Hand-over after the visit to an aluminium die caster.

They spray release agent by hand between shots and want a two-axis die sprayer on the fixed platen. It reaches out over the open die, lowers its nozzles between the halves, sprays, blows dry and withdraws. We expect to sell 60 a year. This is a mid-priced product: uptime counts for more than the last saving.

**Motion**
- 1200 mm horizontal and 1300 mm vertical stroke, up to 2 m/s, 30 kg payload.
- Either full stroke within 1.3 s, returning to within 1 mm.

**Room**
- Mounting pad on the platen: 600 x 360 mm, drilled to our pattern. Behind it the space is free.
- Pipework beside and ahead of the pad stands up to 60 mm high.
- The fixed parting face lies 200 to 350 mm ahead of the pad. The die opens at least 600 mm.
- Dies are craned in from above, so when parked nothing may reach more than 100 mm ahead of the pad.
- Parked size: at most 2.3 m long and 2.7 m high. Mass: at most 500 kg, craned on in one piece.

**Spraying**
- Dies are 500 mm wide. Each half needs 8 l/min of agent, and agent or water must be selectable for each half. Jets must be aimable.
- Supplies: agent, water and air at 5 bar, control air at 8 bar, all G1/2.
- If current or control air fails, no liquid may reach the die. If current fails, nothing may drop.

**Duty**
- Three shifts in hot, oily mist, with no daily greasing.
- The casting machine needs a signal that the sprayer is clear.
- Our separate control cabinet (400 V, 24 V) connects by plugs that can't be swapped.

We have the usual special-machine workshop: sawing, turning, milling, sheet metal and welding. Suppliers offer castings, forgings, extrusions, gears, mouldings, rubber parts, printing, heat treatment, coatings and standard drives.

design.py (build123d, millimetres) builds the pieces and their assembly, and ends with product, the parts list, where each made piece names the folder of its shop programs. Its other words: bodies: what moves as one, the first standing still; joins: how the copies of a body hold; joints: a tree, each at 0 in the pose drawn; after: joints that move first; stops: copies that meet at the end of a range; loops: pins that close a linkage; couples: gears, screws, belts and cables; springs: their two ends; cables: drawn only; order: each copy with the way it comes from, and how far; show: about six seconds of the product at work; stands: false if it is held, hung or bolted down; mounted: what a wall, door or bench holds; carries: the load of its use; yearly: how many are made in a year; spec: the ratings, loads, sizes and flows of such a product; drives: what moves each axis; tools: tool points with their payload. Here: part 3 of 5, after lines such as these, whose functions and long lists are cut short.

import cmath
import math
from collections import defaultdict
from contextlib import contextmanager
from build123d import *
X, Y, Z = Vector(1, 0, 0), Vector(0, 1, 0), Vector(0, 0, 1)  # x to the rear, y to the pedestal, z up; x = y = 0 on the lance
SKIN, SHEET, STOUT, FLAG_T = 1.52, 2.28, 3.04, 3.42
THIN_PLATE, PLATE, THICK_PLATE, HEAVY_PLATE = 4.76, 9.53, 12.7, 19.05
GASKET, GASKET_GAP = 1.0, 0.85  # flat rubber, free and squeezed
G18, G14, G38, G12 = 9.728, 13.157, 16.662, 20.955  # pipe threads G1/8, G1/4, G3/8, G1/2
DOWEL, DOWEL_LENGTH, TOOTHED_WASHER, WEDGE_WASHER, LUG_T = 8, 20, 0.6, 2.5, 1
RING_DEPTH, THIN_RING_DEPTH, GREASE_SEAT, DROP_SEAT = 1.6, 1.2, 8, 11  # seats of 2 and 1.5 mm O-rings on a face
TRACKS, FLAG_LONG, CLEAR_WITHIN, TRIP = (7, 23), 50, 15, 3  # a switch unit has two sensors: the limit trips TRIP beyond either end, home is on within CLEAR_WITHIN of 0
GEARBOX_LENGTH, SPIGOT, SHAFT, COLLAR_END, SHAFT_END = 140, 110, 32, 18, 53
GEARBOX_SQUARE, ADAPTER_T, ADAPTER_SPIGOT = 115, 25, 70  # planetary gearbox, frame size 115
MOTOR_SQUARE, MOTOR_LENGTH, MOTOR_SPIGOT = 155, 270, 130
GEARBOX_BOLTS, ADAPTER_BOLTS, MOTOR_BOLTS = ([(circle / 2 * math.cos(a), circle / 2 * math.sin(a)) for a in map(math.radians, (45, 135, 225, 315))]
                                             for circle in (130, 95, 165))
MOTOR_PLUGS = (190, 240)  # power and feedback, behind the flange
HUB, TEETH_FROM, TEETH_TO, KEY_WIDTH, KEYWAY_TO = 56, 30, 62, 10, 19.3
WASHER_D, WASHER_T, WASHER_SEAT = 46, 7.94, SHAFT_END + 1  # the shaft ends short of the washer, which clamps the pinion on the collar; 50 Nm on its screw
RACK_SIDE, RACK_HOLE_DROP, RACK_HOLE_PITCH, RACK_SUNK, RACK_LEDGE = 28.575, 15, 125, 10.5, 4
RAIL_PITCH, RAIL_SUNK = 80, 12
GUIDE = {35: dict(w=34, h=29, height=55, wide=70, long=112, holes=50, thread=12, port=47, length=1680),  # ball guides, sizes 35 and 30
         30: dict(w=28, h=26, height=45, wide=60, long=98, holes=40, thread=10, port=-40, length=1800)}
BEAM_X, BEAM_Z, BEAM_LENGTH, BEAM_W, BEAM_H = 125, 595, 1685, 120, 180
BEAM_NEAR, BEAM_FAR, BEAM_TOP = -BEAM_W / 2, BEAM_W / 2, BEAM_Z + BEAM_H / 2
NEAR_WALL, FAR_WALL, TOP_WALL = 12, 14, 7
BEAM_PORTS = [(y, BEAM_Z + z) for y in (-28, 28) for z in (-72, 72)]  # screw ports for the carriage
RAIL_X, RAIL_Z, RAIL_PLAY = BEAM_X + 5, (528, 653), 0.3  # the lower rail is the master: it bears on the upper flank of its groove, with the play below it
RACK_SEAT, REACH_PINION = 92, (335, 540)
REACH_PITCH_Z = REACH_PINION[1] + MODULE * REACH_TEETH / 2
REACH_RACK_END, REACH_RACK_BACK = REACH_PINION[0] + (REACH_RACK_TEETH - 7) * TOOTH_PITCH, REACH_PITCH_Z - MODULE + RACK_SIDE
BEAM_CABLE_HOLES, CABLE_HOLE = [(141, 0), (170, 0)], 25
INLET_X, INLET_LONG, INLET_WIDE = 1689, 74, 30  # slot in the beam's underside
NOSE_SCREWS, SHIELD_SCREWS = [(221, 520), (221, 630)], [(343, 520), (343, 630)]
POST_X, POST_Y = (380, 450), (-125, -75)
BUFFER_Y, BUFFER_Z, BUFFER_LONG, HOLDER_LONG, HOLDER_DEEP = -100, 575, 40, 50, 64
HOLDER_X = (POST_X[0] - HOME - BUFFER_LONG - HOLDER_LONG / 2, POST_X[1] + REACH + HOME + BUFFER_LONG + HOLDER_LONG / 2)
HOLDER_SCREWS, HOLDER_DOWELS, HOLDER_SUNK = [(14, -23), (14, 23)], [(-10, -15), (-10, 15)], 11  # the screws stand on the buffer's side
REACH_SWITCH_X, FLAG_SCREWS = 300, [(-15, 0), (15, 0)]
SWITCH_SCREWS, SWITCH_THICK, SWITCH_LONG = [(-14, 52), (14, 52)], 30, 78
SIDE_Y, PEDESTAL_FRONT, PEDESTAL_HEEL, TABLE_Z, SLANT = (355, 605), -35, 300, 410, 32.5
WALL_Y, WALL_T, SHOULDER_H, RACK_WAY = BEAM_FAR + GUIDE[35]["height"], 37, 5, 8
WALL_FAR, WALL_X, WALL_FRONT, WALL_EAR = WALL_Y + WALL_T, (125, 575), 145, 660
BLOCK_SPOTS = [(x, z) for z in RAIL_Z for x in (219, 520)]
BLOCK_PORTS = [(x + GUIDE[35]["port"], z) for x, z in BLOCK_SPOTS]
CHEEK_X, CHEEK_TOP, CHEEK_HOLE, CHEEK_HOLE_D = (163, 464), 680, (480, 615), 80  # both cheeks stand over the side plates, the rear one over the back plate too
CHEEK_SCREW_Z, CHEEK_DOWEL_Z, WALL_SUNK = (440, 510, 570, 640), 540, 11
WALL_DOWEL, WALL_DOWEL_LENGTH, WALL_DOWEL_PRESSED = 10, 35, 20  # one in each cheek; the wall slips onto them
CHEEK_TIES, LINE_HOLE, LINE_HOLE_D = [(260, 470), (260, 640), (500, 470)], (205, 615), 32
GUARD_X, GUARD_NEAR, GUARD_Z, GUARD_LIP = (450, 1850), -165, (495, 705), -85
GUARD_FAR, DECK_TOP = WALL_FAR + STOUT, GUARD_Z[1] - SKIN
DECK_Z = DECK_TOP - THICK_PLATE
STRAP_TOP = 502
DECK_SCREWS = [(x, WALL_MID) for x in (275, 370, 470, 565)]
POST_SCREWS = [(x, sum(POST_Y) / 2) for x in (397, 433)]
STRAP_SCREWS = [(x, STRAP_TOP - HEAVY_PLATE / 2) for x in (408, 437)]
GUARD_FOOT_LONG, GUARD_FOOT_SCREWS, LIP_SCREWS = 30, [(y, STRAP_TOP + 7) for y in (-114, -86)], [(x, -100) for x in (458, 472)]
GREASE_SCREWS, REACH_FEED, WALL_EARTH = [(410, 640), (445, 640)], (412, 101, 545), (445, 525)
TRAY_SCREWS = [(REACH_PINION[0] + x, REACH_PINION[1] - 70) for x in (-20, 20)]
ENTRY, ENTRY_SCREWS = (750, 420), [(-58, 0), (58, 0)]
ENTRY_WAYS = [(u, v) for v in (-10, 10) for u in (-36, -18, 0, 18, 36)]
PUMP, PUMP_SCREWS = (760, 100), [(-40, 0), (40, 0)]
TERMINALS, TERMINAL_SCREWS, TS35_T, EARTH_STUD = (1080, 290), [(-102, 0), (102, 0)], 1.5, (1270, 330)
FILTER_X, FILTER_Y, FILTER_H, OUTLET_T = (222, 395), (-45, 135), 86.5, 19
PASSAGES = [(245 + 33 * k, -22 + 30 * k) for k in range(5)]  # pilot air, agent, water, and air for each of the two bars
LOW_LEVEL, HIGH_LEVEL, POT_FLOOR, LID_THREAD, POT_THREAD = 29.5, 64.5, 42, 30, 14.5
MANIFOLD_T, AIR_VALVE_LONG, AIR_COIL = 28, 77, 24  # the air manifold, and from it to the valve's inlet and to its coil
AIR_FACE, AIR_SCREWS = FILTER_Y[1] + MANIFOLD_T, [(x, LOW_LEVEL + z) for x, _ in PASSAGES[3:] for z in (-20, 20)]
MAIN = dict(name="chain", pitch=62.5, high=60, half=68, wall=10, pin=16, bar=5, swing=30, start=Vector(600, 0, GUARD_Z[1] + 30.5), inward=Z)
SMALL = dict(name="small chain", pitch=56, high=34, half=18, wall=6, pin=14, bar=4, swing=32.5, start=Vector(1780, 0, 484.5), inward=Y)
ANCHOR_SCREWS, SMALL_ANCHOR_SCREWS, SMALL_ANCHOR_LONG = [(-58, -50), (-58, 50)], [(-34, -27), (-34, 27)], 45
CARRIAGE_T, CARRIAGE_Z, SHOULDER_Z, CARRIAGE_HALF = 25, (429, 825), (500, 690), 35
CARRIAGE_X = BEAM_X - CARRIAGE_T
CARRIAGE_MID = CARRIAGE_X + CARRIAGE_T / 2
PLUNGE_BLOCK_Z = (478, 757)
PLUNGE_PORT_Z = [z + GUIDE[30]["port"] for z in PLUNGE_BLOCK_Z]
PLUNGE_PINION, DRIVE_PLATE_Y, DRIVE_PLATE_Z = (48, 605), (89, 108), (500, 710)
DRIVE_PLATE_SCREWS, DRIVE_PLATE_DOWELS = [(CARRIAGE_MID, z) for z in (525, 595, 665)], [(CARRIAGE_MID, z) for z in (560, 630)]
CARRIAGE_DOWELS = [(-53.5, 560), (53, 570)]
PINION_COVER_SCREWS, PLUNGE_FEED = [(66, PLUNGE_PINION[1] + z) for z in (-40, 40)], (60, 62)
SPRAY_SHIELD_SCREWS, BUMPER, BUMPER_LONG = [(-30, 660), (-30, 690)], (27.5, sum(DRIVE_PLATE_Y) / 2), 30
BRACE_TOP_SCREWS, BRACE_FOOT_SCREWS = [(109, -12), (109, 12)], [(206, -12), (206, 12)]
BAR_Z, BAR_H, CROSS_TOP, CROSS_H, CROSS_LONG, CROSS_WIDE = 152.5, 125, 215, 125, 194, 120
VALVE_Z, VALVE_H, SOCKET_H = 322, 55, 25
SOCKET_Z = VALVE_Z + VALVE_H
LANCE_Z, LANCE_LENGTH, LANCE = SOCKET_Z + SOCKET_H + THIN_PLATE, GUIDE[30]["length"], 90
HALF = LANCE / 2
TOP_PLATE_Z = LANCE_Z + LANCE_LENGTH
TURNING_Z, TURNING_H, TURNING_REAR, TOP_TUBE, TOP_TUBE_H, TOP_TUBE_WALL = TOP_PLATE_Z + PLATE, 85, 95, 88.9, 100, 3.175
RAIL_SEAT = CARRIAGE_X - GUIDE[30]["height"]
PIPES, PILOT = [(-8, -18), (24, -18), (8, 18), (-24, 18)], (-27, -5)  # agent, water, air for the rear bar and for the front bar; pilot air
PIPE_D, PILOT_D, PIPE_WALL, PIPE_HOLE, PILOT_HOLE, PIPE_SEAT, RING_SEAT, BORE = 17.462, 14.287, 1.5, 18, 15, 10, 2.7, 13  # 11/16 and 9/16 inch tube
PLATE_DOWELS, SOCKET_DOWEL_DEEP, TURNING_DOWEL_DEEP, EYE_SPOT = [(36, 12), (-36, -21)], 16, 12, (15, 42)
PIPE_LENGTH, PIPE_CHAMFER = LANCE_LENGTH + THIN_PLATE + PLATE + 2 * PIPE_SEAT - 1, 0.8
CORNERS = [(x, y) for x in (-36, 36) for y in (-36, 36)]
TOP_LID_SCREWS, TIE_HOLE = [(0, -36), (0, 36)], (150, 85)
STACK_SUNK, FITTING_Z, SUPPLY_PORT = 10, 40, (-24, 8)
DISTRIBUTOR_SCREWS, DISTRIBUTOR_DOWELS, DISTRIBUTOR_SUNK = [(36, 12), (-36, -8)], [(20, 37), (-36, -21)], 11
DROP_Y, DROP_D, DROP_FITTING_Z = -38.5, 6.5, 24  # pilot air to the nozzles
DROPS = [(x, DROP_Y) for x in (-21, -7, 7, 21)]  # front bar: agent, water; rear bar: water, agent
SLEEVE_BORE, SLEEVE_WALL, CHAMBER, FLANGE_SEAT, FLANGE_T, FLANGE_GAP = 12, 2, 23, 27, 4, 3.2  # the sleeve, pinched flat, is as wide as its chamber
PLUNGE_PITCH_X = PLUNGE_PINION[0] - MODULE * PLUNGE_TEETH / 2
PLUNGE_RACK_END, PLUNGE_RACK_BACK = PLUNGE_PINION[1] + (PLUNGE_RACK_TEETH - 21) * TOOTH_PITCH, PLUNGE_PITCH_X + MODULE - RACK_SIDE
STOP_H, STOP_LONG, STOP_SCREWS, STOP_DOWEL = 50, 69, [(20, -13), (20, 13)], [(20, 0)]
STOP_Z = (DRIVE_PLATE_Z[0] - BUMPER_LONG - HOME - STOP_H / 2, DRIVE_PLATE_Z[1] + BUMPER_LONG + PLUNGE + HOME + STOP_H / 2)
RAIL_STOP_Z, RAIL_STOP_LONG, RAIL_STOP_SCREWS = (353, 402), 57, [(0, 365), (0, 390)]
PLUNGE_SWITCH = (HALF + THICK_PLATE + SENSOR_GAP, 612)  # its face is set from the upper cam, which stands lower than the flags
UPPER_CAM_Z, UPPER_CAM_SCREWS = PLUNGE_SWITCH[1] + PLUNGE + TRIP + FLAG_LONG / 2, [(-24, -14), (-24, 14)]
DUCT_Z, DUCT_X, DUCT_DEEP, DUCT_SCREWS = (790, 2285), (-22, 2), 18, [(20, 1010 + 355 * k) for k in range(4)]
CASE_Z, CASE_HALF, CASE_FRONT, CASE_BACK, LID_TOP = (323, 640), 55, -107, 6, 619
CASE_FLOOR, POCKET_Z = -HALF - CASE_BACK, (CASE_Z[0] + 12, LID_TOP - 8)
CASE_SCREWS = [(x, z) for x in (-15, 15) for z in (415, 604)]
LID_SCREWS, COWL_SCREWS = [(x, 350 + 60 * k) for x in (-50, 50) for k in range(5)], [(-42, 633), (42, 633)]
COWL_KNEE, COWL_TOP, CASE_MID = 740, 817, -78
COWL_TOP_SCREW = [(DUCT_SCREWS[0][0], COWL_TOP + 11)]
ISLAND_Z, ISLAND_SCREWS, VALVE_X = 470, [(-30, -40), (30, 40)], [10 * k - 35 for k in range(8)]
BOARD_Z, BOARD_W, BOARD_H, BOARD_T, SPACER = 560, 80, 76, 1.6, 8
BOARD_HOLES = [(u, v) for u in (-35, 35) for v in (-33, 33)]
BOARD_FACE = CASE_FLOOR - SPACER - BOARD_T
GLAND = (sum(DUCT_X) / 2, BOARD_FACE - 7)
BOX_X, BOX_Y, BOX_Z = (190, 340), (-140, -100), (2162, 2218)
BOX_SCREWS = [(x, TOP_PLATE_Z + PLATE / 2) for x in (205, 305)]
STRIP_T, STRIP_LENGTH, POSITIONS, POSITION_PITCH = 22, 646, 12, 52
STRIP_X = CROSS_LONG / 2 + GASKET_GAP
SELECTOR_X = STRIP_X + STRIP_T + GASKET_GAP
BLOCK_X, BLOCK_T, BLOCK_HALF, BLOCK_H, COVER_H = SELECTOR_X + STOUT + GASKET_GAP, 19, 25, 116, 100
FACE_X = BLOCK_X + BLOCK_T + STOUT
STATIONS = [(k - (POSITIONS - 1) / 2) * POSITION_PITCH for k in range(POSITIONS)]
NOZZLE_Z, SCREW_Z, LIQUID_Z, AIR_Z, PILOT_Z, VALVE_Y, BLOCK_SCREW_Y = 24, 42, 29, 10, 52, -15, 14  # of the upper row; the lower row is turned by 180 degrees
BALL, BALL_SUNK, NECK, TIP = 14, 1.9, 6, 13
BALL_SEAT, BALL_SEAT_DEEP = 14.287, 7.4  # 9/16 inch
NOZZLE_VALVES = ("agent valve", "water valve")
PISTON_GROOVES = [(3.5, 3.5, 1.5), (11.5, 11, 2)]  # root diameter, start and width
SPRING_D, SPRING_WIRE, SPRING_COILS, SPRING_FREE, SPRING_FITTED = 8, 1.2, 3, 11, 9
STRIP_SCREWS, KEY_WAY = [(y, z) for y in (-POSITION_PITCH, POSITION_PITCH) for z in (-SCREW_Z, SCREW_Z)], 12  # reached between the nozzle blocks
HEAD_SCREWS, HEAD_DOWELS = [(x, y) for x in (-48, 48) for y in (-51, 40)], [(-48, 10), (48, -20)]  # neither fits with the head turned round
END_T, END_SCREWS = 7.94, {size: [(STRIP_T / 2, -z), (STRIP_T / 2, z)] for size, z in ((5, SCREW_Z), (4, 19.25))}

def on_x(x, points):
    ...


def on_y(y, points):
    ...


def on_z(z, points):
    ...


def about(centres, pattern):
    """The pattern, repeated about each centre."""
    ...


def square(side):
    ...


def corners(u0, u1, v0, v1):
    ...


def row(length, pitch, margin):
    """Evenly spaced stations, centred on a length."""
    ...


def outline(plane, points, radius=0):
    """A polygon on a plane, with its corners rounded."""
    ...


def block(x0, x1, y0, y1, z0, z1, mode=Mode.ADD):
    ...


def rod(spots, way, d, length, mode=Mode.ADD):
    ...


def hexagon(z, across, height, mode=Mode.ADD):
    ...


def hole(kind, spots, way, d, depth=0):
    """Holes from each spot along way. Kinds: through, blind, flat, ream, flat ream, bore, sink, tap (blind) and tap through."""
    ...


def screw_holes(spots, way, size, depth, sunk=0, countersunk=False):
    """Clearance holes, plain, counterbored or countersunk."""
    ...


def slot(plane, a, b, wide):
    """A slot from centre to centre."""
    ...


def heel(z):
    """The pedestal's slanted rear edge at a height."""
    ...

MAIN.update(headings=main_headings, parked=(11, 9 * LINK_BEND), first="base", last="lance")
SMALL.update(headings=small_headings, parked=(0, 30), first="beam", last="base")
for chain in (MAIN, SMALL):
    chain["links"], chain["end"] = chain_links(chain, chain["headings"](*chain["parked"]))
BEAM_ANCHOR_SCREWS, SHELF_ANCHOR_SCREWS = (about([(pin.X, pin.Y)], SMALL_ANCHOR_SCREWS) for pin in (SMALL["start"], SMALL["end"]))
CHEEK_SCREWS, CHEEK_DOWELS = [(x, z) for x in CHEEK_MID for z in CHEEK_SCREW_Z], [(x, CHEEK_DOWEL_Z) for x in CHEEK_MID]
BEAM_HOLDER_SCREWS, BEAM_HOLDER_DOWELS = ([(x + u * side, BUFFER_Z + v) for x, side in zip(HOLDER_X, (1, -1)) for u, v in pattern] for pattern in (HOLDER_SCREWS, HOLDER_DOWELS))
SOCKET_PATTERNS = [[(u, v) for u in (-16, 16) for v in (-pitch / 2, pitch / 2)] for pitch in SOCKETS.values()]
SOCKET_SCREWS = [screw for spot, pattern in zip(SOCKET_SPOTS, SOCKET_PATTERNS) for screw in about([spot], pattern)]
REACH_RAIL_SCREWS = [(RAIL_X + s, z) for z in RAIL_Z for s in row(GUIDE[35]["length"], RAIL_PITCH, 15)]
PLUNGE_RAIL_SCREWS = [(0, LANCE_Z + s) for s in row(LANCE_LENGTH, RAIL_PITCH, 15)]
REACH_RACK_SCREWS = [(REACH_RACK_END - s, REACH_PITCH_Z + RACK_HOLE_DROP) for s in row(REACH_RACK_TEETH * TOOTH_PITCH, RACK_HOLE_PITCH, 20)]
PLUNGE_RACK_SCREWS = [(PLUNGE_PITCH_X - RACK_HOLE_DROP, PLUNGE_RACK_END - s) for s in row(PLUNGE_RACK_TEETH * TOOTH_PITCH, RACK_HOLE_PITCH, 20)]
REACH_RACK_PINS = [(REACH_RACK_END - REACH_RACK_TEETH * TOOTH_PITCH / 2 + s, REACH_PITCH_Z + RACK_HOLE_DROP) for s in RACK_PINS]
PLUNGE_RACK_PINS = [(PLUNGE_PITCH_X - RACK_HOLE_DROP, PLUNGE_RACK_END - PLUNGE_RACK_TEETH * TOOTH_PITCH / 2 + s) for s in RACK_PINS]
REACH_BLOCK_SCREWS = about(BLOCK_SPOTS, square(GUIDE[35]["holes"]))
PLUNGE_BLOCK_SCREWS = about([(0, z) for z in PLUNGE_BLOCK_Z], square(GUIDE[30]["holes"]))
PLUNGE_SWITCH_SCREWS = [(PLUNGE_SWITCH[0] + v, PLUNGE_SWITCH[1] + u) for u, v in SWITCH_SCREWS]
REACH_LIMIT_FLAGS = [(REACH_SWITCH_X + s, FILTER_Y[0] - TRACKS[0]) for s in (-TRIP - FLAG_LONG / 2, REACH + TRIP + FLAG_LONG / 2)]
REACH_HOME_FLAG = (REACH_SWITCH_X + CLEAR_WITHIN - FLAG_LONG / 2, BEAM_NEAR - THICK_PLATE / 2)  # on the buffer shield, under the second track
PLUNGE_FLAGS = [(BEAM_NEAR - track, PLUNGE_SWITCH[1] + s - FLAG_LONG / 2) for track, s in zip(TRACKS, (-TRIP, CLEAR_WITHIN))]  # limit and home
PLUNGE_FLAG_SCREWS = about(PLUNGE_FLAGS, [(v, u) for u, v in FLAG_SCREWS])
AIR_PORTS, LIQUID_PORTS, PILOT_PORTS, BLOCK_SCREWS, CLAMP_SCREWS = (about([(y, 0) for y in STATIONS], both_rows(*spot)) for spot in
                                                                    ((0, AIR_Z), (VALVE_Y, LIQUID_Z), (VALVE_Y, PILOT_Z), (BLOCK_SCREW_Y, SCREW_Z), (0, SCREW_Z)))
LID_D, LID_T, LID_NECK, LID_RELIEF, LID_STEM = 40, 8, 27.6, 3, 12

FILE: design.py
def make_plug():
    with BuildPart() as plug:
        rod([(0, 0, 0)], Z, G18, 5)
        hexagon(0, 5, 3.5, Mode.SUBTRACT)
    return plug.part


def make_lifting_eye():
    """Swivels under load. Its ring lies over the centre of mass of the vertical unit; the lance alone, unscrewed from the carriage, hangs within 3 degrees"""
    with BuildPart() as eye:
        rod([(0, 0, 0)], -Z, 12, 17)
        rod([(0, 0, 0)], Z, 30, 18)
        with Locations((0, 0, 36)):
            Torus(20, 5, rotation=(90, 0, 0))
    return eye.part


def make_o_ring(bore, cord):
    with BuildPart() as ring:
        Torus((bore + cord) / 2, cord / 2)
    return ring.part


def rail_section(size, play=0):
    w, h = GUIDE[size]["w"] / 2 + play, GUIDE[size]["h"]
    half = [(w, -play), (w, 8), (w - 4, 12), (w - 4, h - 11 - play), (w, h - 7 - play), (w, h - 2 + play), (w - 2, h + play)]
    return outline(Plane.YZ, half + [(-y, z) for y, z in half[::-1]])


def make_rail(size):
    guide = GUIDE[size]
    with BuildPart() as rail:
        extrude(rail_section(size), guide["length"])
        screw_holes(on_z(guide["h"], [(s, 0) for s in row(guide["length"], RAIL_PITCH, 15)]), -Z, 8, guide["h"], sunk=RAIL_SUNK)
    return rail.part


def make_guide_block(size):
    """Ball block with an end cap and wiper at each end; grease comes in from the top of one cap."""
    guide = GUIDE[size]
    long, wide, high = guide["long"] / 2, guide["wide"] / 2, guide["height"]
    with BuildPart() as runner:
        block(15 - long, long - 15, -wide, wide, 7, high)
        block(3 - long, long - 3, 1 - wide, wide - 1, 7.5, high - 1)
        block(-long, long, 3 - wide, wide - 3, 8, high - 4)
        rod([(guide["port"], 0, high)], -Z, 10, 2)
        hole("flat", [(guide["port"], 0, high)], -Z, 3, high)
        extrude(rail_section(size, 0.04), long, both=True, mode=Mode.SUBTRACT)
        hole("flat", on_z(high, square(guide["holes"])), -Z, 8, guide["thread"])
    return runner.part


def make_gearbox():
    """Planetary gearbox, z = 0 at its mounting flange, output toward +z."""
    back, half = ADAPTER_T - GEARBOX_LENGTH, GEARBOX_SQUARE / 2
    with BuildPart() as gearbox:
        extrude(outline(Plane.XY, corners(-half, half, -half, half), 12), 12, dir=-Z)
        rod([(0, 0, 0)], Z, SPIGOT - 0.02, 12)
        rod([(0, 0, back)], Z, GEARBOX_SQUARE - 1, -back - 12)
        rod([(0, 0, back)], -Z, ADAPTER_SPIGOT - 0.02, 4)
        rod([(0, 0, -20)], -Z, 56.1, GEARBOX_LENGTH, Mode.SUBTRACT)
        rod([(0, 0, -100.1)], Z, 64.1, 10.2, Mode.SUBTRACT)
        rod([(0, 0, -20)], Z, 45.1, 40, Mode.SUBTRACT)
        rod([(0, 0, -62.1)], Z, 96.1, 42.2, Mode.SUBTRACT)
        screw_holes(on_z(0, GEARBOX_BOLTS), -Z, 8, 12)
        hole("flat", on_z(back, ADAPTER_BOLTS), Z, 8, 18)
    return gearbox.part


def make_motor_adapter():
    """Sold with the gearbox; z = 0 on the motor's flange."""
    half = MOTOR_SQUARE / 2
    with BuildPart() as adapter:
        extrude(outline(Plane.XY, corners(-half, half, -half, half), 12), ADAPTER_T)
        rod([(0, 0, 0)], Z, MOTOR_SPIGOT, 5, Mode.SUBTRACT)
        rod([(0, 0, 0)], Z, ADAPTER_SPIGOT, ADAPTER_T, Mode.SUBTRACT)
        screw_holes(on_z(5, ADAPTER_BOLTS), Z, 8, ADAPTER_T - 5, sunk=9)
        hole("through", on_z(0, MOTOR_BOLTS), Z, 10, ADAPTER_T)
    return adapter.part


def make_gearbox_output():
    """Planet carrier and keyed output shaft."""
    with BuildPart() as output:
        rod([(0, 0, -62)], Z, 96, 42)
        rod([(0, 0, -20)], Z, 45, 20 + COLLAR_END)
        rod([(0, 0, COLLAR_END)], Z, SHAFT - 0.01, SHAFT_END - COLLAR_END)
        block(0, KEYWAY_TO - 0.3, 0.01 - KEY_WIDTH / 2, KEY_WIDTH / 2 - 0.01, COLLAR_END + 2, SHAFT_END - 1)
        rod([(0, 0, -62)], Z, 20.1, 30, Mode.SUBTRACT)
        hole("flat", [(0, 0, SHAFT_END)], -Z, 12, 28)  # centre hole DIN 332 DS M12
        hole("sink", [(0, 0, SHAFT_END)], -Z, 18)
    return output.part


def make_gearbox_input():
    """Sun shaft with the keyed hub for the motor."""
    back = -GEARBOX_LENGTH
    with BuildPart() as sun:
        rod([(0, 0, back + 8)], Z, 56, GEARBOX_LENGTH - 70.1)
        rod([(0, 0, -100)], Z, 64, 10)
        rod([(0, 0, -63)], Z, 20, 30.9)
        rod([(0, 0, back)], Z, SHAFT, 60, Mode.SUBTRACT)
        block(0, KEYWAY_TO, -KEY_WIDTH / 2, KEY_WIDTH / 2, back, back + 60, Mode.SUBTRACT)
    return sun.part


def make_motor():
    """Servo motor with brake and absolute encoder, z = 0 at its flange, shaft toward +z."""
    half = MOTOR_SQUARE / 2
    cross = [(half, -38), (half, 38), (46, 46), (38, half), (-38, half), (-46, 46), (-half, 38), (-half, -38), (-46, -46), (-38, -half), (38, -half), (46, -46)]
    with BuildPart() as motor:
        extrude(outline(Plane.XY, corners(-half, half, -half, half), 12), 14, dir=-Z)
        extrude(outline(Plane.XY, cross), MOTOR_LENGTH - 10, dir=-Z)
        rod([(0, 0, -MOTOR_LENGTH)], Z, 110, 10)
        rod([(0, 0, 0)], Z, MOTOR_SPIGOT - 0.02, 3.5)
        for back in MOTOR_PLUGS:
            rod([(0, half, -back)], Y, 26, 24)
            rod([(-14, half + 24, -back)], X, 27, 44)
        rod([(0, 0, -180.1)], Z, 80.2, 150.2, Mode.SUBTRACT)
        rod([(0, 0, -240)], Z, SHAFT + 0.1, 250, Mode.SUBTRACT)
        screw_holes(on_z(0, MOTOR_BOLTS), -Z, 10, 14)
    return motor.part


def make_rotor():
    with BuildPart() as rotor:
        rod([(0, 0, -239)], Z, SHAFT - 0.01, 239 + 58)
        rod([(0, 0, -180)], Z, 80, 150)
        block(0, KEYWAY_TO - 0.3, 0.01 - KEY_WIDTH / 2, KEY_WIDTH / 2 - 0.01, 12, 54)
    return rotor.part


def make_buffer(d, length, stud):
    with BuildPart() as buffer:
        rod([(0, 0, 0)], Z, d, length)
        fillet(edges().sort_by(Axis.Z)[-1], 4)
        rod([(0, 0, 0)], -Z, stud, 2 * stud)
    return buffer.part


def make_limit_switch():
    """Two inductive sensors side by side in its lower face, z = 0: the limit track and the home track."""
    with BuildPart() as switch:
        extrude(outline(Plane.XZ, corners(-22, 22, 0, SWITCH_LONG), 5), SWITCH_THICK, dir=-Y)
        rod([(0, -SWITCH_THICK / 2, SWITCH_LONG)], Z, 16, 10)
        for track in TRACKS:
            with Locations((0, -track, 0)):
                Torus(5.5, 0.4, mode=Mode.SUBTRACT)
        screw_holes(on_y(0, SWITCH_SCREWS), -Y, 5, SWITCH_THICK)
    return switch.part


def link_eye(chain, x, with_pin):
    """The two round side plates at a chain pin: the inner pair carries the pins, the outer pair has the holes."""
    half, wall = chain["half"], chain["wall"]
    for side in (-1, 1):
        inner, outer, way = (x, side * (half - wall), 0), (x, side * (half - wall / 2 + 0.2), 0), Y * side
        rod([inner if with_pin else outer], way, 0.8 * chain["high"], wall / 2 if with_pin else wall / 2 - 0.2)
        rod([inner], way, chain["pin"] + (0 if with_pin else 0.4), wall, Mode.ADD if with_pin else Mode.SUBTRACT)


def make_chain_link(chain):
    """Bends toward +z only: the side plates' outer shoulders butt when the chain is straight, the inner ones at its swing."""
    pitch, h, half, wall = chain["pitch"], chain["high"] / 2, chain["half"], chain["wall"]
    gap, stop, recess = 0.05, round(h * math.tan(math.radians(chain["swing"] / 2)) + 0.1, 1), 0.8 * chain["high"] + 1
    with BuildPart() as link:
        for side in (-1, 1):
            plate = [(gap, -h), (pitch - gap, -h), (pitch - gap, 0), (pitch - stop, h), (stop, h), (gap, 0)]
            extrude(outline(Plane.XZ.offset(-side * (half - wall)), plate), wall, dir=Y * side)
            block(12, pitch - 12, wall - half, half - wall, side * (h - chain["bar"]), side * h)
            rod([(0, side * (half - wall), 0)], Y * side, recess, wall / 2 + 0.2, Mode.SUBTRACT)
            rod([(pitch, side * (half - wall / 2), 0)], Y * side, recess, wall / 2, Mode.SUBTRACT)
        link_eye(chain, 0, False)
        link_eye(chain, pitch, True)
    return link.part


def anchor_cheeks(chain, with_pin, shape):
    """A bracket's two cheeks with their eyes; gives how far out they stand."""
    half, wall = chain["half"], chain["wall"]
    y0, y1 = (half - wall, half - wall / 2) if with_pin else (half - wall / 2 + 0.2, half)
    for side in (-1, 1):
        extrude(outline(Plane.XZ.offset(-side * y0), shape), y1 - y0, dir=Y * side)
    link_eye(chain, 0, with_pin)
    return y1


def make_chain_anchor(floor, with_pin):
    """End bracket of the main chain, about its pin, on which the link pivots both ways; floor is the face that it is screwed to."""
    with BuildPart() as anchor:
        out = anchor_cheeks(MAIN, with_pin, [(-78, floor), (-30, floor), (-14, -12), (-14, 14), *([(-52, floor + 10), (-78, floor + 10)] if with_pin else [(-78, 26)])])
        block(-78, -38, -out, out, floor, floor + 3)
        screw_holes(on_z(floor, ANCHOR_SCREWS), Z, 5, 3)
    return anchor.part


def make_small_anchor(floor, with_pin):
    """End bracket of the small chain, with the strain relief; its side is screwed to the face y = floor."""
    back, h, half, inward = -SMALL_ANCHOR_LONG, SMALL["high"] / 2, SMALL["half"], -math.copysign(1, floor)
    with BuildPart() as anchor:
        anchor_cheeks(SMALL, with_pin, [(back, -h), (-22, -h), (-8, -7), (-8, 7), (-22, h), (back, h)])
        block(back, -23, -half, half, -h, h)
        block(back, -23, floor, floor + 3 * inward, -34, 34)
        block(back, -23, SMALL["wall"] - half, half - SMALL["wall"], SMALL["bar"] - h, h - SMALL["bar"], Mode.SUBTRACT)
        screw_holes(on_y(floor, SMALL_ANCHOR_SCREWS), Y * inward, 5, 3)
    return anchor.part


HOSE_END = 44


def make_hose_end(ferrule, bore):
    """G1/2 nipple with a sealing ring under its round collar. A key through its bore screws it in, and the hose is pushed on after."""
    with BuildPart() as end:
        rod([(0, 0, 0)], -Z, G12, 11)
        rod([(0, 0, 0)], Z, 26, 9)
        rod([(0, 0, 9)], Z, 19, 9)
        rod([(0, 0, 18)], Z, ferrule, HOSE_END - 18)
        rod([(0, 0, 0)], Z, bore, HOSE_END, Mode.SUBTRACT)
        hexagon(-11, bore - 2, 11, Mode.SUBTRACT)
    return end.part


def make_push_fitting(thread, long):
    with BuildPart() as fitting:
        rod([(0, 0, 0)], -Z, thread, min(thread - 1, 6))
        rod([(0, 0, 0)], Z, thread + 3, long)
        rod([(0, 0, -6)], Z, thread - 3, long + 6, Mode.SUBTRACT)
    return fitting.part


def make_sleeve():
    """Shut-off sleeve; the flange at each end is squeezed from FLANGE_T to FLANGE_GAP between the plates."""
    r, rim, end = SLEEVE_BORE / 2, FLANGE_SEAT / 2 - 0.3, (FLANGE_GAP - FLANGE_T) / 2
    lower = [(r, end), (rim, end), (rim, end + FLANGE_T), (r + SLEEVE_WALL + 2, end + FLANGE_T), (r + SLEEVE_WALL, 8)]
    with BuildPart() as sleeve:
        revolve(outline(Plane.XZ, lower + [(x, VALVE_H - z) for x, z in lower[::-1]]), Axis.Z)
    return sleeve.part


def make_strainer():
    """Mesh tube between two rings, on its lid's spigot."""
    high = FILTER_H - POT_FLOOR - LID_STEM
    with BuildPart() as strainer:
        revolve(outline(Plane.XZ, [(8, 0), (12.4, 0), (12.4, 4), (9, 4), (9, high - 3), (12.4, high - 3), (12.4, high), (8, high)]), Axis.Z)
        block(-13, 13, -4, 4, 7, high - 6, Mode.SUBTRACT)
        block(-4, 4, -13, 13, 7, high - 6, Mode.SUBTRACT)
    return strainer.part


def make_pressure_switch():
    with BuildPart() as switch:
        rod([(0, 0, 0)], Y, G14, 9)
        extrude(outline(Plane.XZ, corners(-19, 19, -16, 38), 3), 32, dir=-Y)
        block(-14, 14, -30, -2, 38, 64)
    return switch.part


def make_air_manifold():
    """Parts the spray air for the two bars; its back, y = 0, is bedded on the filter block in flange sealant."""
    ways = [(x, LOW_LEVEL) for x, _ in PASSAGES[3:]]
    with BuildPart() as manifold:
        block(ways[0][0] - 17, ways[1][0] + 17, 0, MANIFOLD_T, 1, 2 * LOW_LEVEL - 1)
        extrude(slot(Plane.XZ, *ways, 15), 16, dir=Y, mode=Mode.SUBTRACT)
        hole("tap through", on_y(MANIFOLD_T, ways[1:]), -Y, G12, 14)
        screw_holes(on_y(MANIFOLD_T, AIR_SCREWS), -Y, 6, MANIFOLD_T)
    return manifold.part


def make_air_valve():
    """Spring-closed solenoid valve for the spray air of both bars; y = 0 on the air manifold."""
    with BuildPart() as valve:
        rod([(0, 0, 0)], -Y, G12, 11)
        rod([(0, 0, 0)], Y, 26, 12)
        block(-20, 20, 10, AIR_VALVE_LONG, -20, 22)
        block(-18, 18, AIR_COIL, AIR_COIL + 40, 20, 74)
        rod([(0, -11, 0)], Y, 14, 31, Mode.SUBTRACT)
        hole("flat", [(0, AIR_VALVE_LONG, 0)], -Y, G12, 14)
    return valve.part


def make_silencer():
    with BuildPart() as silencer:
        rod([(0, 0, 0)], Z, G38, 10)
        rod([(0, 0, 0)], -Z, 22, 28)
        rod([(0, 0, 10)], -Z, 10, 34, Mode.SUBTRACT)
    return silencer.part


def make_valve_island():
    """Eight 3/2 solenoid valves on a common base, y = 0 on its back."""
    with BuildPart() as island:
        block(-42, 42, -6.5, 0, -46, 46)
        block(-42, 42, -24, 0, -33, 33)
        for x in VALVE_X:
            block(x - 4.8, x + 4.8, -46, -24, -28, 32)
        screw_holes(on_y(0, ISLAND_SCREWS), -Y, 4, 6.5)
    return island.part


def make_junction_box():
    """Sealed box on the top plate, with the latched plug of the valve cable and two sensor ports."""
    (x0, x1), (y0, y1), (z0, z1) = BOX_X, BOX_Y, BOX_Z
    with BuildPart() as box:
        extrude(outline(Plane.XZ.offset(-y0), corners(x0, x1, z0, z1), 4), y1 - y0, dir=Y)
        extrude(outline(Plane.XZ.offset(-y0 - 3), [(258, z1), (328, z1), (328, z1 + 30), (312, z1 + 46), (266, z1 + 46), (258, z1 + 38)]), y1 - y0 - 6, dir=Y)
        rod(on_z(z1, [(x, (y0 + y1) / 2) for x in (208, 234)]), Z, 15, 24)
        screw_holes(on_y(y0, BOX_SCREWS), Y, 5, y1 - y0)
    return box.part


def make_socket(k):
    """Bulkhead housing with its insert and two latches; x = 0 on the wall."""
    half = SOCKET_PATTERNS[k][-1][1]
    with BuildPart() as socket:
        extrude(outline(Plane.YZ, corners(-21.5, 21.5, -half - 5, half + 5), 4), 4)
        extrude(outline(Plane.YZ, corners(-21.5, 21.5, 5.5 - half, half - 5.5), 4), 28)
        block(-18, 0, -17, 17, 12.5 - half, half - 12.5)
        block(14, 28, -17.5, 17.5, 9.5 - half, half - 9.5, Mode.SUBTRACT)
        for side in (-1, 1):
            block(14, 24, -26, 26, side * (half - 8.5), side * (half - 4.5))
        screw_holes(on_x(0, SOCKET_PATTERNS[k]), X, 4, 4)
    return socket.part

def make_cable_entry():
    with BuildPart() as entry:
        extrude(outline(Plane.XY, corners(-68, 68, -28, 28), 5), 5)
        hole("through", on_z(0, ENTRY_WAYS), Z, 14, 5)
        screw_holes(on_z(0, ENTRY_SCREWS), Z, 5, 5)
    return entry.part


def make_grease_pump():
    with BuildPart() as pump:
        extrude(outline(Plane.XZ, corners(-70, 70, -70, 70), 10), 115, dir=-Y)
        rod([(0, -58, 70)], Z, 108, 150)
        hole("flat", on_y(0, PUMP_SCREWS), -Y, 5, 12)
    return pump.part


def make_terminal_strip():
    """Spring terminals on a TS 35 rail; the rail bonds the earth terminal to the housing."""
    with BuildPart() as strip:
        block(-112, 112, -9, 0, -17.5, 17.5)
        block(-112, 112, -9, -TS35_T, -12, 12, Mode.SUBTRACT)
        for k in range(-4, 5):
            block(20 * k - 9.5, 20 * k + 9.5, -46, -9, -28, 28)
        screw_holes(on_y(0, TERMINAL_SCREWS), -Y, 5, TS35_T)
    return strip.part


def make_earth_lug():
    """Crimp ring terminal, its barrel toward -z."""
    with BuildPart() as lug:
        rod([(0, 0, 0)], -Y, 10, LUG_T)
        block(-3, 3, -LUG_T, 0, -10, 0)
        rod([(0, -3, -8)], -Z, 6, 10)
        hole("through", on_y(0, [(0, 0)]), -Y, 5.3, LUG_T)
    return lug.part


def make_grease_distributor():
    (x0, z), (x1, _) = GREASE_SCREWS
    with BuildPart() as distributor:
        block(x0 - 12, x1 + 12, 0, 30, z - 45, z + 25)
        screw_holes(on_y(0, GREASE_SCREWS), Y, 5, 30)
    return distributor.part


# ================================================================ every copy, in the order in which the machine is put together
PLACES, BODIES, JOINS, STEPS = defaultdict(list), defaultdict(list), [], [[]]


def place(name, body, *places):
    """Enters copies of a piece on a body, and gives their names."""
    names = [f"{name}-{len(PLACES[name]) + k + 1}" for k in range(len(places))]
    PLACES[name] += places
    BODIES[body] += names
    return names


def put(names, source, travel):
    STEPS[-1].append({"put": names, "from": tuple(source), "travel": travel} if STEPS[-1] else {"put": names})
    return names


def fit(name, body, source, travel, *places):
    """Copies that come from one side in one step."""
    return put(place(name, body, *places), source, travel)


def aim(spots, way):
    return [Plane(spot, z_dir=way).location for spot in spots]


def screw(name, body, spots, way, sunk=0):
    """Screws whose heads bear at the spots and whose shanks point along way. Those on beam, lance and pinions are set with medium threadlocker."""
    kind, size = name.split()
    return fit(f"{kind} screw {size}", body, -way, int(size.split("x")[1]) + sunk + 15, *aim(spots, -way))


def screw_rail(body, spots, way, blocks, covered, push):
    """First the screws that lie free, then the blocks are pushed aside for the rest."""
    screw("Cap M8x30", body, [spot for spot in spots if not covered(spot)], way)
    screw("Cap M8x30", body, [spot for spot in spots if covered(spot)], way)
    STEPS[-1][-1]["aside"] = {name: tuple(push) for name in blocks}


def join(how, piece, *others):
    JOINS.extend([piece, other, how] for other in others)


def clinch(sheet, size, spots, way):
    """Self-clinching nuts, their bodies standing off the sheet along way."""
    join("press", sheet, *fit(f"Clinch nut M{size}", "base", way, 6, *aim(spots, way)))


@contextmanager
def built_aside(name, source, travel):
    STEPS.append([])
    yield
    steps = STEPS.pop()
    STEPS[-1] += [{"group": name, "steps": steps}, {"put": [f"@{name}"], "from": tuple(source), "travel": travel}]


def fit_drive(axis, body, flange):
    """Gearbox with its pinion through the seat from the far side, then adapter and motor."""
    frame, shaft, rotor = Location(flange, (90, 0, 0)), f"{axis} pinion", f"{axis} rotor"
    motor = frame * Pos(0, 0, -GEARBOX_LENGTH)
    at = lambda where, spots: [(where * Pos(spot)).position for spot in spots]
    with built_aside(f"{axis} gearbox", Y, 120):
        put(place("Gearbox", body, frame) + place("Gearbox output", shaft, frame) + place("Gearbox input", rotor, frame), Y, 0)
        fit(f"{axis.title()} pinion", shaft, -Y, 60, frame)
        fit("Pinion washer", shaft, -Y, 20, frame * Pos(0, 0, WASHER_SEAT))
        screw("Flat M12x30", shaft, at(frame, [(0, 0, WASHER_SEAT + WASHER_T)]), Y)
    screw("Cap M8x30", body, at(frame, on_z(-12, GEARBOX_BOLTS)), -Y)
    fit("Motor adapter", body, Y, 30, motor)
    screw("Cap M8x25", body, at(motor, on_z(5 + 9, ADAPTER_BOLTS)), -Y)
    put(place("Motor", body, motor) + place("Rotor", rotor, motor), Y, 90)
    screw("Cap M10x30", body, at(motor, on_z(-14, MOTOR_BOLTS)), -Y)


def weld_pedestal():
    fit("Foot", "base", Z, 0, Pos())
    fit("Near side", "base", Z, 50, Pos(0, SIDE_Y[0], 0))
    fit("Front plate", "base", Z, 420, Pos(PEDESTAL_FRONT + 10, 0, HEAVY_PLATE))
    fit("Back plate", "base", Y, 50, Location((heel(HEAVY_PLATE + 1) - 55, 0, HEAVY_PLATE + 1), (0, SLANT, 0)))
    fit("Far side", "base", Y, 80, Pos(0, SIDE_Y[1], 0))
    fit("Rib", "base", -Y, 40, Pos(62, SIDE_Y[0], HEAVY_PLATE))
    fit("Table", "base", Z, 50, Pos(0, 0, TABLE_Z))
    cheeks = fit("Cheek", "base", Z, 300, *[Pos(x, 0, 0) for x in CHEEK_X])  # welded last, their front edges clamped to one jig plate
    for side in ("Near side-1", "Far side-1"):  # MAG fillet welds throughout
        join("weld", side, "Foot-1", "Front plate-1", "Back plate-1", "Table-1")
    join("weld", "Near side-1", "Rib-1")
    join("weld", "Table-1", *cheeks)


def lay_chain(chain, piece):
    """The chain is laid in link by link, each opened to snap into place"""
    for k, link in enumerate(chain["links"]):
        STEPS[-1].append({"put": place(piece, f"{chain['name']} link {k + 1}", link.location), "in_place": "opened"})


def fit_beam():
    for k, dowel in enumerate(fit("Wall dowel", "base", -Y, 30, *aim(on_y(WALL_FAR + WALL_DOWEL_PRESSED, CHEEK_DOWELS), -Y))):
        join("press", f"Cheek-{k + 1}", dowel)
    fit("Guide wall", "base", -Y, 50, Pos(0, WALL_Y, 0))
    screw("Cap M10x50", "base", on_y(WALL_Y + WALL_SUNK, CHEEK_SCREWS), Y, WALL_SUNK)
    fit("Grease ring", "base", -Y, 10, *aim(on_y(WALL_Y + THIN_RING_DEPTH / 2, BLOCK_PORTS), Y))
    with built_aside("beam", -Y, 150):
        fit("Beam", "beam", Z, 0, Pos(BEAM_X, 0, BEAM_Z))
        for z in RAIL_Z:
            blocks = [Location((x, BEAM_FAR, z), (-90, 0, 0)) for x, level in BLOCK_SPOTS if level == z]
            put(place("Reach rail", "beam", Location((RAIL_X, BEAM_FAR, z), (-90, 0, 0))) + place("Reach block", "base", *blocks), Y, 80)
        screw_rail("beam", on_y(BEAM_FAR + GUIDE[35]["h"] - RAIL_SUNK, REACH_RAIL_SCREWS), -Y, [name for name in BODIES["base"] if "Reach block" in name],
                   lambda spot: any(abs(spot.X - x) < 65 for x, _ in BLOCK_SPOTS), X * 150)
        fit("Reach rack", "beam", Y, 60, Location((REACH_RACK_END, RACK_SEAT, REACH_PITCH_Z), (0, 180, 0)))
        screw("Cap M8x30", "beam", on_y(RACK_SEAT + RACK_SIDE - RACK_SUNK, REACH_RACK_SCREWS), -Y)
        join("press", "Reach rack-1", *fit("Rack pin", "beam", Y, 50, *aim(on_y(RACK_SEAT + RACK_SIDE, REACH_RACK_PINS), -Y)))
        fit("Flag", "beam", Z, 20, *map(Pos, on_z(BEAM_TOP, REACH_LIMIT_FLAGS)))
        screw("Flat M3x8", "beam", on_z(BEAM_TOP + FLAG_T, about(REACH_LIMIT_FLAGS, FLAG_SCREWS)), -Z)
        fit("Top grommet", "beam", Z, 20, *map(Pos, on_z(BEAM_TOP - TOP_WALL, BEAM_CABLE_HOLES)))
        fit("Slot grommet", "beam", -Z, 20, Pos(INLET_X, 0, BEAM_TOP - BEAM_H))
    fit("Lock washer", "base", Y, 10, *aim(on_y(WALL_FAR, REACH_BLOCK_SCREWS), Y))
    screw("Cap M8x50", "base", on_y(WALL_FAR + WEDGE_WASHER, REACH_BLOCK_SCREWS), -Y)
    fit("Grease fitting", "base", Y, 15, *aim(on_y(WALL_FAR, BLOCK_PORTS), Y))
    fit("Cheek grommet", "base", X, 30, *aim(on_x(CHEEK_X[1], [CHEEK_HOLE]), X))
    fit("Line grommet", "base", X, 30, *aim(on_x(CHEEK_X[1], [LINE_HOLE]), X))
    fit("Toothed washer", "base", Y, 10, *aim(on_y(WALL_FAR, [WALL_EARTH]), Y))
    fit("Earth lug", "base", Y, 10, *[Location(spot, (180, 0, 0)) for spot in on_y(WALL_FAR + TOOTHED_WASHER, [WALL_EARTH])])
    screw("Button M5x10", "base", on_y(WALL_FAR + TOOTHED_WASHER + LUG_T, [WALL_EARTH]), -Y)
    fit_drive("reach", "base", (REACH_PINION[0], WALL_FAR, REACH_PINION[1]))
    fit("Pinion tray", "base", -Z, 110, Pos())
    screw("Button M5x8", "base", on_y(WALL_Y - SKIN, TRAY_SCREWS), Y)
    fit("Nose plate", "beam", -Y, 40, Pos(0, BEAM_NEAR, 0))
    fit("Buffer shield", "beam", -Y, 40, Pos(0, BEAM_NEAR, 0))
    screw("Cap M8x16", "beam", on_y(BEAM_NEAR - THICK_PLATE + 8.5, NOSE_SCREWS + SHIELD_SCREWS), Y)
    fit("Flag", "beam", Z, 20, Pos(*REACH_HOME_FLAG, BEAM_TOP))
    screw("Flat M3x8", "beam", on_z(BEAM_TOP + FLAG_T, about([REACH_HOME_FLAG], FLAG_SCREWS)), -Z)
    join("press", "Beam-1", *fit("Dowel", "beam", -Y, 30, *aim(on_y(BEAM_NEAR + 10.5, BEAM_HOLDER_DOWELS), -Y)))
    fit("Buffer holder", "beam", -Y, 40, *[Location((x, BEAM_NEAR, BUFFER_Z), (0, turn, 0)) for x, turn in zip(HOLDER_X, (0, 180))])
    screw("Cap M8x65", "beam", on_y(BEAM_NEAR - HOLDER_DEEP + HOLDER_SUNK, BEAM_HOLDER_SCREWS), Y)
    for x, way in zip(HOLDER_X, (X, -X)):
        fit("Reach buffer", "beam", way, 30, *aim([Vector(x, BUFFER_Y, BUFFER_Z) + way * HOLDER_LONG / 2], way))
    fit("Beam anchor", "beam", -Z, 30, Plane(SMALL["start"], x_dir=X, z_dir=-Y).location)
    screw("Button M5x10", "beam", on_z(BEAM_TOP - BEAM_H - 3, BEAM_ANCHOR_SCREWS), Z)
    fit("Strap", "base", -Y, 280, Pos(0, 0, STRAP_TOP - HEAVY_PLATE))
    screw("Cap M8x55", "base", on_y(WALL_FAR, STRAP_SCREWS), -Y)
    fit("Stop post", "base", -Y, 80, Pos(0, 0, STRAP_TOP))
    screw("Flat M8x35", "base", on_z(STRAP_TOP - HEAVY_PLATE, POST_SCREWS), Z)
    fit("Guard foot", "base", X, 20, Pos(0, 0, GUARD_Z[0] + SKIN))
    screw("Cap M6x40", "base", on_x(POST_X[1] + GUARD_FOOT_LONG, GUARD_FOOT_SCREWS), -X)
    fit("Grease distributor", "base", Z, 120, Pos(0, WALL_FAR, 0))
    screw("Cap M5x40", "base", on_y(WALL_FAR + 30, GREASE_SCREWS), -Y)
    fit("Deck", "base", Z, 40, Pos(0, 0, DECK_Z))
    screw("Flat M8x30", "base", on_z(DECK_TOP, DECK_SCREWS + POST_SCREWS), -Z)


def fit_lance():
    fit("Dowel", "beam", -X, 30, *aim(on_x(BEAM_X + 11, CARRIAGE_DOWELS), -X))
    fit("Carriage", "beam", -X, 40, Pos(CARRIAGE_X, 0, 0))
    screw("Cap M12x40", "beam", on_x(CARRIAGE_X + 13, BEAM_PORTS), X)
    fit("Grease ring", "beam", -X, 10, *aim(on_x(CARRIAGE_X + THIN_RING_DEPTH / 2, [(0, z) for z in PLUNGE_PORT_Z]), X))
    fit("Pinion cover", "beam", -X, 40, Pos())
    screw("Button M5x8", "beam", on_x(CARRIAGE_X - SKIN, PINION_COVER_SCREWS), X)
    pipe_z = SOCKET_Z + SOCKET_H - PIPE_SEAT + 0.5
    with built_aside("lance", -X, 200):
        fit("Lance", "lance", Z, 0, Pos(0, 0, LANCE_Z))
        upright = lambda z: Plane((RAIL_SEAT, 0, z), x_dir=Z, z_dir=X).location
        put(place("Plunge rail", "lance", upright(LANCE_Z)) + place("Plunge block", "beam", *map(upright, PLUNGE_BLOCK_Z)), X, 60)
        screw_rail("lance", on_x(RAIL_SEAT + GUIDE[30]["h"] - RAIL_SUNK, PLUNGE_RAIL_SCREWS), -X, [name for name in BODIES["beam"] if "Plunge block" in name],
                   lambda spot: any(abs(spot.Z - z) < 58 for z in PLUNGE_BLOCK_Z), Z * 130)
        fit("Plunge rack", "lance", Y, 50, Location((PLUNGE_PITCH_X, HALF, PLUNGE_RACK_END), (0, 90, 0)))
        screw("Cap M8x30", "lance", on_y(HALF + RACK_SIDE - RACK_SUNK, PLUNGE_RACK_SCREWS), -Y)
        join("press", "Plunge rack-1", *fit("Rack pin", "lance", Y, 50, *aim(on_y(HALF + RACK_SIDE, PLUNGE_RACK_PINS), -Y)))
        with built_aside("valve stack", -Z, PIPE_LENGTH + 20):  # the pipes are set in their sockets in full view, and the bundle slides into the lance
            fit("Valve plate", "lance", Z, 0, Pos(0, 0, VALVE_Z))
            fit("Sleeve", "lance", Z, 70, *map(Pos, on_z(VALVE_Z, PIPES)))
            fit("Socket plate", "lance", Z, 30, Pos(0, 0, SOCKET_Z))
            fit("Pipe ring", "lance", Z, 20, *map(Pos, on_z(SOCKET_Z + SOCKET_H - RING_SEAT / 2, PIPES)))
            fit("Pilot ring", "lance", Z, 20, Pos(*PILOT, SOCKET_Z + SOCKET_H - RING_SEAT / 2))
            join("press", "Socket plate-1", *fit("Dowel", "lance", Z, 30, *map(Pos, on_z(SOCKET_Z + SOCKET_H - 15.5, PLATE_DOWELS))))
            fit("Ring plate", "lance", Z, 30, Pos(0, 0, SOCKET_Z + SOCKET_H))
            fit("Pipe", "lance", Z, 30, *map(Pos, on_z(pipe_z, PIPES)))
            fit("Pilot pipe", "lance", Z, 30, Pos(*PILOT, pipe_z))
        screw("Cap M8x100", "lance", on_z(VALVE_Z + STACK_SUNK, CORNERS), Z)
        fit("Top plate", "lance", Z, 40, Pos(0, 0, TOP_PLATE_Z))
        join("press", "Top plate-1", *fit("Dowel", "lance", Z, 30, *map(Pos, on_z(TOP_PLATE_Z + 0.5, PLATE_DOWELS))))
        fit("Pipe ring", "lance", Z, 20, *map(Pos, on_z(TURNING_Z + RING_SEAT / 2, PIPES)))
        fit("Pilot ring", "lance", Z, 20, Pos(*PILOT, TURNING_Z + RING_SEAT / 2))
        fit("Turning block", "lance", Z, 30, Pos(0, 0, TURNING_Z))
        screw("Cap M8x110", "lance", on_z(TURNING_Z + TURNING_H - 9, CORNERS), -Z)
        fit("Lifting eye", "lance", Y, 30, *aim(on_y(HALF, about([(0, TURNING_Z)], [EYE_SPOT])), Y))
        with built_aside("distributor", -Z, 30):
            fit("Distributor block", "lance", Z, 0, Pos(0, 0, CROSS_TOP))
            fit("Drop ring", "lance", Z, 10, *map(Pos, on_z(VALVE_Z - THIN_RING_DEPTH / 2, DROPS)))
            join("press", "Distributor block-1", *fit("Dowel", "lance", Z, 30, *map(Pos, on_z(VALVE_Z - 10.5, DISTRIBUTOR_DOWELS))))
        screw("Cap M10x120", "lance", on_z(CROSS_TOP + DISTRIBUTOR_SUNK, DISTRIBUTOR_SCREWS), Z)
        fit("Rail stop", "lance", X, 40, Pos(HALF, 0, 0))
        screw("Cap M6x60", "lance", on_x(HALF + RAIL_STOP_LONG - 7, RAIL_STOP_SCREWS), -X)
        fit("Upper cam", "lance", X, 30, Pos(HALF, 0, UPPER_CAM_Z))
        screw("Flat M5x20", "lance", on_x(HALF + THICK_PLATE, about([(0, UPPER_CAM_Z)], UPPER_CAM_SCREWS)), -X)
        fit("Push fitting", "lance", -Y, 20, *aim(on_y(-HALF, [(x, VALVE_Z + FITTING_Z) for x, _ in PIPES] + about([(0, SOCKET_Z)], [SUPPLY_PORT])), -Y))
        fit("Drop fitting", "lance", -Y, 20, *aim(on_y(-HALF, [(x, VALVE_Z + DROP_FITTING_Z) for x, _ in DROPS]), -Y))
        fit_valve_case()
    STEPS[-1].append({"put": place("Cap screw M8x25", "beam", *aim(on_x(BEAM_X - 9, PLUNGE_BLOCK_SCREWS), X)), "path": [(35, 0, 0), (0, -200, 0)]})
    fit("Grease fitting", "beam", X, 15, *aim([(BEAM_X, 0, PLUNGE_PORT_Z[0])], X))
    fit("Grease fitting", "beam", Y, 15, *aim([(CARRIAGE_MID, CARRIAGE_HALF, PLUNGE_PORT_Z[1])], Y))
    near, far = DRIVE_PLATE_Y
    fit("Dowel", "beam", Y, 30, *aim(on_y(near - 11, DRIVE_PLATE_DOWELS), Y))
    fit("Drive plate", "beam", Y, 15, Pos(0, near, 0))
    screw("Cap M8x30", "beam", on_y(far - 9, DRIVE_PLATE_SCREWS), -Y)
    for z, way in zip(DRIVE_PLATE_Z, (-Z, Z)):
        fit("Plunge buffer", "beam", way, 25, *aim([(*BUMPER, z)], way))
    join("press", "Lance-1", *fit("Dowel", "lance", Y, 30, *aim(on_y(HALF - 10.5, about([(0, z) for z in STOP_Z], STOP_DOWEL)), Y)))
    fit("Lance stop", "lance", Y, 90, *[Pos(0, HALF, z) for z in STOP_Z])
    screw("Cap M8x80", "lance", on_y(HALF + STOP_LONG, about([(0, z) for z in STOP_Z], STOP_SCREWS)), -Y)
    fit("Spray shield", "beam", Y, 30, Pos(0, far, 0))
    screw("Cap M8x25", "beam", on_y(far + PLATE, SPRAY_SHIELD_SCREWS), -Y)
    fit_drive("plunge", "beam", (PLUNGE_PINION[0], far, PLUNGE_PINION[1]))
    fit("Limit switch", "beam", -Y, 70, Location((PLUNGE_SWITCH[0], BEAM_NEAR, PLUNGE_SWITCH[1]), (0, 90, 0)))
    screw("Cap M5x40", "beam", on_y(BEAM_NEAR - SWITCH_THICK, PLUNGE_SWITCH_SCREWS), Y)
    fit("Brace", "beam", Z, 160, Pos())
    screw("Button M5x10", "beam", on_z(CARRIAGE_Z[1] + SHEET, BRACE_TOP_SCREWS) + on_z(BEAM_TOP + SHEET, BRACE_FOOT_SCREWS), -Z)
    top = TURNING_Z + TURNING_H
    fit("Top tube", "lance", Z, 30, Pos(0, 0, top))
    fit("Top lid", "lance", Z, 30, Pos(0, 0, top + TOP_TUBE_H))
    screw("Cap M6x120", "lance", on_z(top + TOP_TUBE_H + THIN_PLATE, TOP_LID_SCREWS), -Z)
    fit("Junction box", "lance", -Y, 40, Pos())
    screw("Cap M5x50", "lance", on_y(BOX_Y[0], BOX_SCREWS), Y)


def fit_valve_case():
    fit("Valve case", "lance", -Y, 40, Pos())
    screw("Button M5x12", "lance", on_y(CASE_FLOOR, CASE_SCREWS), Y)
    fit("Silencer", "lance", -Z, 20, Pos(0, CASE_MID, CASE_Z[0]))
    fit("Gland", "lance", Z, 20, Pos(*GLAND, CASE_Z[1]))
    fit("Valve island", "lance", -Y, 70, Pos(0, CASE_FLOOR, ISLAND_Z))
    screw("Cap M4x12", "lance", on_y(CASE_FLOOR - 6.5, about([(0, ISLAND_Z)], ISLAND_SCREWS)), Y)
    posts = about([(0, BOARD_Z)], BOARD_HOLES)
    fit("Spacer", "lance", -Y, 70, *aim(on_y(CASE_FLOOR, posts), -Y))
    fit("Valve board", "lance", -Y, 70, Location((0, CASE_FLOOR - SPACER, BOARD_Z), (90, 0, 0)))
    screw("Cap M3x14", "lance", on_y(BOARD_FACE, posts), Y)
    fit("Flag", "lance", X, 20, *[Plane(spot, x_dir=-Z, z_dir=X).location for spot in on_x(CASE_HALF, PLUNGE_FLAGS)])
    screw("Flat M3x8", "lance", on_x(CASE_HALF + FLAG_T, PLUNGE_FLAG_SCREWS), -X)
    fit("Duct", "lance", -Y, 30, Pos(0, -HALF, DUCT_Z[0]))
    screw("Button M5x8", "lance", on_y(-HALF - 2, DUCT_SCREWS), Y)
    fit("Lid gasket", "lance", -Y, 30, Pos(0, CASE_FRONT + (GASKET - GASKET_GAP) / 2, 0))
    fit("Valve lid", "lance", -Y, 30, Pos(0, CASE_FRONT - GASKET_GAP, 0))
    fit("Cowl", "lance", -Y, 80, Pos())
    screw("Button M4x10", "lance", on_y(CASE_FRONT - GASKET_GAP - STOUT, LID_SCREWS) + on_y(CASE_FRONT - SKIN, COWL_SCREWS), Y)
    screw("Button M5x10", "lance", on_y(-HALF - 2 - SKIN, COWL_TOP_SCREW), Y)


def fit_nozzle_valves(bar, out, jointed):
    """Piston, rings and spring behind each nozzle of a bar."""
    valves = [bar * Location(spot, (0, 90, 0)) for spot in on_x(BLOCK_X, LIQUID_PORTS)]
    bodies = [*jointed, *["lance"] * (len(valves) - len(jointed))]
    each = lambda name, z: [copy for valve, body in zip(valves, bodies) for copy in place(name, body, valve * Pos(0, 0, z))]
    with built_aside(f"pistons {len(PLACES['Valve piston'])}", out, 30):
        put(each("Valve piston", 0), out, 0)
        for name, (_, start, wide) in zip(("Stem ring", "Piston ring"), PISTON_GROOVES):
            STEPS[-1].append({"put": each(name, start + wide / 2), "in_place": "opened"})
    fit("Valve spring", "lance", out, 20, *[valve * Pos(0, 0, BLOCK_T - SPRING_FITTED) for valve in valves])


def fit_head():
    squeeze = (GASKET - GASKET_GAP) / 2
    with built_aside("head", -Z, 40):
        fit("Cross piece", "lance", Z, 0, Pos(0, 0, BAR_Z))
        fit("Drop plug", "lance", -Z, 10, *map(Pos, on_z(CROSS_TOP - CROSS_H, DROPS[1:3])))
        fit("Head ring", "lance", Z, 10, *map(Pos, on_z(CROSS_TOP - RING_DEPTH / 2, PIPES)))
        fit("Drop ring", "lance", Z, 10, *map(Pos, on_z(CROSS_TOP - THIN_RING_DEPTH / 2, DROPS)))
        join("press", "Cross piece-1", *fit("Dowel", "lance", Z, 30, *map(Pos, on_z(CROSS_TOP - 9.5, HEAD_DOWELS))))
        for side in (-1, 1):
            bar, out = Location((0, 0, BAR_Z), (0, 0, 90 - 90 * side)), X * side
            at = lambda spots: [(bar * Pos(spot)).position for spot in spots]
            fit("Cross gasket", "lance", out, 20, Pos(side * (CROSS_LONG + GASKET_GAP) / 2 - GASKET / 2, 0, BAR_Z))
            fit("Supply strip", "lance", out, 30, bar * Pos(STRIP_X, 0, 0))
            screw("Cap M6x30", "lance", at(on_x(STRIP_X + STRIP_T - 7, STRIP_SCREWS)), -out)
            for end in (1, -1):
                face, way = bar * Location((STRIP_X, end * STRIP_LENGTH / 2, 0), (90 - 90 * end, 0, 0)), Y * (side * end)
                fit("End gasket", "lance", way, 20, face * Pos(0, -squeeze, 0))
                fit("End cap", "lance", way, 20, face * Pos(0, GASKET_GAP, 0))
                for size, spots in END_SCREWS.items():
                    screw(f"Cap M{size}x20", "lance", [(face * Pos(spot)).position for spot in on_y(GASKET_GAP + END_T, spots)], -way)
            fit("Bar gasket", "lance", out, 20, bar * Pos(SELECTOR_X - GASKET_GAP - squeeze, 0, 0))
            fit("Selector plate", "lance", out, 20, bar * Pos(SELECTOR_X, 0, 0))
            fit("Bar gasket", "lance", out, 20, bar * Pos(BLOCK_X - GASKET_GAP - squeeze, 0, 0))
            fit("Nozzle block", "lance", out, 20, *[bar * Pos(BLOCK_X, y, 0) for y in STATIONS])
            fit_nozzle_valves(bar, out, NOZZLE_VALVES if side < 0 else ())
            seats = [bar * Location((FACE_X, y, row * NOZZLE_Z), (90 - 90 * row, 0, 0)) for y in STATIONS for row in (1, -1)]
            fit("Ball ring", "lance", out, 20, *[seat * Location((1 - BALL_SEAT_DEEP, 0, 0), (0, 90, 0)) for seat in seats])
            fit("Valve cover", "lance", out, 20, *[bar * Pos(BLOCK_X + BLOCK_T, y, 0) for y in STATIONS])
            screw("Cap M5x40", "lance", at(on_x(FACE_X, BLOCK_SCREWS)), -out)
            fit("Nozzle", "lance", out, 20, *[seat * Location((-BALL_SUNK, 0, 0), (0, 90, 0)) for seat in seats])
            fit("Nozzle clamp", "lance", out, 20, *seats)
            screw("Cap M5x16", "lance", at(on_x(FACE_X + THIN_PLATE, CLAMP_SCREWS)), -out)
    screw("Cap M8x140", "lance", on_z(CROSS_TOP - CROSS_H, HEAD_SCREWS), Z)
